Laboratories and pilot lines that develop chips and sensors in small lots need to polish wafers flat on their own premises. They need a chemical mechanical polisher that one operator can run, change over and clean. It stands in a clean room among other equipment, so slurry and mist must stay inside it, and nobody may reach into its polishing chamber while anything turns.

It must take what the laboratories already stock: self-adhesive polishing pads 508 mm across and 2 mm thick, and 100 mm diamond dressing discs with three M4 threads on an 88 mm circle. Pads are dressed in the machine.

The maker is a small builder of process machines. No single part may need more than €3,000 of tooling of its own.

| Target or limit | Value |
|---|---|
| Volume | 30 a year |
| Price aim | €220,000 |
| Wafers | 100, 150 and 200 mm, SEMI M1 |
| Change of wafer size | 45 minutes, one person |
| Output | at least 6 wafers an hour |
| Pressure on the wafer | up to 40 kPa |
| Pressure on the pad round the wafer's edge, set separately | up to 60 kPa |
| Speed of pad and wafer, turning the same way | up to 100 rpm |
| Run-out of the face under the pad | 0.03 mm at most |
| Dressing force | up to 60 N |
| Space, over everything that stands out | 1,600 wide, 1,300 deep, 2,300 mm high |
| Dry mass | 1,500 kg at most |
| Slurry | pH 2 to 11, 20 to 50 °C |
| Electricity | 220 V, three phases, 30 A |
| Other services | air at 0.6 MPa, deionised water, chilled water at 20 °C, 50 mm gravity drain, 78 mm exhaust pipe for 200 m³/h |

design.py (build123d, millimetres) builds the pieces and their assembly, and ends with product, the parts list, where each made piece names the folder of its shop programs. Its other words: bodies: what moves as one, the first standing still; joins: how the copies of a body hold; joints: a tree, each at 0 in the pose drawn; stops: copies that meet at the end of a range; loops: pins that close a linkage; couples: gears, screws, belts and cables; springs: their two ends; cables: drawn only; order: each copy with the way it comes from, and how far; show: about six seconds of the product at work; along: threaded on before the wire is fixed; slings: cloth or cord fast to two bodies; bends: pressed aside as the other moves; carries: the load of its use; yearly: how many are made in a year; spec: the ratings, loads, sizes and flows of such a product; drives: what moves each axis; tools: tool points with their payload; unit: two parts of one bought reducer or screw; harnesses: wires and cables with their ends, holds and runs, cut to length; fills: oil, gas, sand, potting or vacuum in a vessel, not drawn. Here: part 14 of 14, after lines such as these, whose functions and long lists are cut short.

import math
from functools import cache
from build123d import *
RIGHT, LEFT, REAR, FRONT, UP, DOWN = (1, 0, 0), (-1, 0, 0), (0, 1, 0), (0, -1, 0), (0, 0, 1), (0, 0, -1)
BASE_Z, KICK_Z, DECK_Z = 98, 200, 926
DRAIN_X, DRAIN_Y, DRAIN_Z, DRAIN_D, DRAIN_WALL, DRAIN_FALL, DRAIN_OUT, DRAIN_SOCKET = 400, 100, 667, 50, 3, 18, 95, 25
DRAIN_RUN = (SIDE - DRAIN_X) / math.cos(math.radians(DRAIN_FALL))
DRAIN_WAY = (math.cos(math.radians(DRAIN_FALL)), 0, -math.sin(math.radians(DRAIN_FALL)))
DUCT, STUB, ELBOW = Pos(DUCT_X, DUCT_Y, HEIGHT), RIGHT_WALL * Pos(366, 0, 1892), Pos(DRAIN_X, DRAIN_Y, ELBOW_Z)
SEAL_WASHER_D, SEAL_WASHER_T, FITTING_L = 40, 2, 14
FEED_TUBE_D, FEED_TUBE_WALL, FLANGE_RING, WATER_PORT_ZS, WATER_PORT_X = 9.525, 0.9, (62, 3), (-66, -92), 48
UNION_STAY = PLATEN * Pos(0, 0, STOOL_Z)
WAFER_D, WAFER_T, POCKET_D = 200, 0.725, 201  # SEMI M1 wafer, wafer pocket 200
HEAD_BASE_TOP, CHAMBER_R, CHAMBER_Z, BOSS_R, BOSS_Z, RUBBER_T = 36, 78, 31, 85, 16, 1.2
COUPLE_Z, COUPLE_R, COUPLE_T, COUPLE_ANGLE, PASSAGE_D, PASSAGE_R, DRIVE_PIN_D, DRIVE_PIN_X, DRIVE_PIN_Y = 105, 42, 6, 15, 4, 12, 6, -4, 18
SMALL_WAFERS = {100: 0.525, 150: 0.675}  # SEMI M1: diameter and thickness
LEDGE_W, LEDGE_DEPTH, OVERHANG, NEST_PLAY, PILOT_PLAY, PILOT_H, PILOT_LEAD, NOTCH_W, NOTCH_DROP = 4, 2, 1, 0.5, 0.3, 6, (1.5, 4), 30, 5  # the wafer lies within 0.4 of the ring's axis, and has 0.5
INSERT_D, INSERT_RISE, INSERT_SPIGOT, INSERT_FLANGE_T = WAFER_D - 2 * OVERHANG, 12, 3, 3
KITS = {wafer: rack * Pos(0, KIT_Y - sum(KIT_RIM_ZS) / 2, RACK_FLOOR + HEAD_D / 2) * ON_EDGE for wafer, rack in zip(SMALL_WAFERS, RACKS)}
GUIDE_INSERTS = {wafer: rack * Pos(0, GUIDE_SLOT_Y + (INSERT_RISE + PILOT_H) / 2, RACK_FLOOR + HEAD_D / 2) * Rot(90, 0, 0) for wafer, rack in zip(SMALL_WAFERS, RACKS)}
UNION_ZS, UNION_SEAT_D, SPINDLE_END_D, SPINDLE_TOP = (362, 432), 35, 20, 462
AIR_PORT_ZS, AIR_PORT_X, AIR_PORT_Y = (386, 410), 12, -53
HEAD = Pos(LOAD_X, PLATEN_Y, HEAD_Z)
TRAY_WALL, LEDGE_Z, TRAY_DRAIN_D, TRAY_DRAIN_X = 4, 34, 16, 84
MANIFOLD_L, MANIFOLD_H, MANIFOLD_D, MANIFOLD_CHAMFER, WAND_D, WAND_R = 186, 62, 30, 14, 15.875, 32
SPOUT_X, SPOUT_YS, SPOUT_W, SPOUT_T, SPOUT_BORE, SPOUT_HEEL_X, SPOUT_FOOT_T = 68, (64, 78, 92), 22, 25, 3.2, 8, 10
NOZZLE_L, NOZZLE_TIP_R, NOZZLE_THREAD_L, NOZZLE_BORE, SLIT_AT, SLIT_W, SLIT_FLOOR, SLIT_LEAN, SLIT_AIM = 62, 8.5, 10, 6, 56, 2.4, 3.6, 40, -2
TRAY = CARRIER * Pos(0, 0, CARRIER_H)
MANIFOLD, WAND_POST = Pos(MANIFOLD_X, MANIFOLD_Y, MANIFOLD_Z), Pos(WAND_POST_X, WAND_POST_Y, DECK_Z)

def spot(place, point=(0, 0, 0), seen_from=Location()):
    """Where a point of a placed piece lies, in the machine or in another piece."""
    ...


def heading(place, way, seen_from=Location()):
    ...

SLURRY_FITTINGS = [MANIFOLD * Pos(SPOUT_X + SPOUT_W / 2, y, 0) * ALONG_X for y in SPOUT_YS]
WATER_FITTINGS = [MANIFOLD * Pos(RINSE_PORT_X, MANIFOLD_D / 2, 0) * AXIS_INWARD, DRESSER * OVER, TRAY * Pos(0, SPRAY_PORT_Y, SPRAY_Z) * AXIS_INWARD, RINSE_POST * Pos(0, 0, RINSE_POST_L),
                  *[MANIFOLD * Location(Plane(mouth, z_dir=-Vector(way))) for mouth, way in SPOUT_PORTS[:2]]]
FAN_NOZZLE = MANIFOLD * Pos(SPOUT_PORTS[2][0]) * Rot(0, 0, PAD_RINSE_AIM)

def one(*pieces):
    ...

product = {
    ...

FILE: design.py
    "spec": {
        "size": [1420, None, 2075],
        "grams": 1250000,
        "wafer": 200, "rpm": 120, "volts": 220, "watts": 5400, "bar": 7, "range_c": [20, 50],
        "wetted": one("Platen", "Retaining ring", "Membrane", "Wafer tray", "Guide ring", "Basin floor", "Splash ring", "Slurry manifold", "Slurry spout", "Rinse nozzle", "Drain pipe"),
        "meets": ["slurry", "water"],
        "loads": [{"in": "Platen base-1", "bar": 2}, *[{"on": "Head base-1", "newtons": 2630, "way": list(way)} for way in (UP, DOWN)]],
        "flows": [{"of": of, "bar": bar, "bore": bore, "in": list(a), "out": list(b)} for of, bar, bore, a, b in (
            ("water", 2, 6, *[spot(UNION_STAY, (WATER_PORT_X - 3, 0, z)) for z in WATER_PORT_ZS[::-1]]),
            ("air", 0.49, 2.5, spot(HEAD, (AIR_PORT_X, AIR_PORT_Y, UNION_ZS[1] - 3)), spot(HEAD, (0, 0, BOSS_Z - 6))),
            ("air", 1.6, 2.5, spot(HEAD, (-AIR_PORT_X, AIR_PORT_Y, UNION_ZS[1] - 3)), spot(HEAD, (PASSAGE_R, 0, HEAD_BASE_TOP - 3))),  # on the diaphragm's 171 cm2 it bears wafer and ring, 2630 N
            ("water", 2, 3.5, spot(WATER_FITTINGS[0], (0, 0, FITTING_L - 3)), spot(MANIFOLD, (-MANIFOLD_L / 2 - SLIT_AT, 0, 0))),
            ("water", 2, 2, spot(WATER_FITTINGS[4], (0, 0, FITTING_L - 3)), spot(FAN_NOZZLE, (0, 0, 4 - FITTING_L))),
            ("water", 0.5, 2.4, spot(SLURRY_FITTINGS[0], (0, 0, FITTING_L - 3)), spot(MANIFOLD, (SPOUT_X, SPOUT_YS[0], 1 - SPOUT_T / 2))),  # slurry
            ("water", 0, 40, (DRAIN_X, DRAIN_Y, DECK_Z), spot(ELBOW, Vector(DRAIN_WAY) * (DRAIN_RUN + DRAIN_OUT - 5))))],
        "mates": [["Membrane-1", "wafer pocket 200", list(spot(HEAD, (0, 0, WAFER_T))), list(DOWN)], ["Wafer tray-1", "wafer pocket 200", list(spot(TRAY, (0, 0, LEDGE_Z))), list(UP)],
                  *[[f"Membrane {wafer}-1", f"wafer pocket {wafer}", list(spot(kit, (0, 0, SMALL_WAFERS[wafer]))), list(heading(kit, DOWN))] for wafer, kit in KITS.items()],
                  *[[f"Guide insert {wafer}-1", f"wafer pocket {wafer}", list(spot(insert, (0, 0, INSERT_RISE - LEDGE_DEPTH))), list(heading(insert, UP))] for wafer, insert in GUIDE_INSERTS.items()]],
    },
}
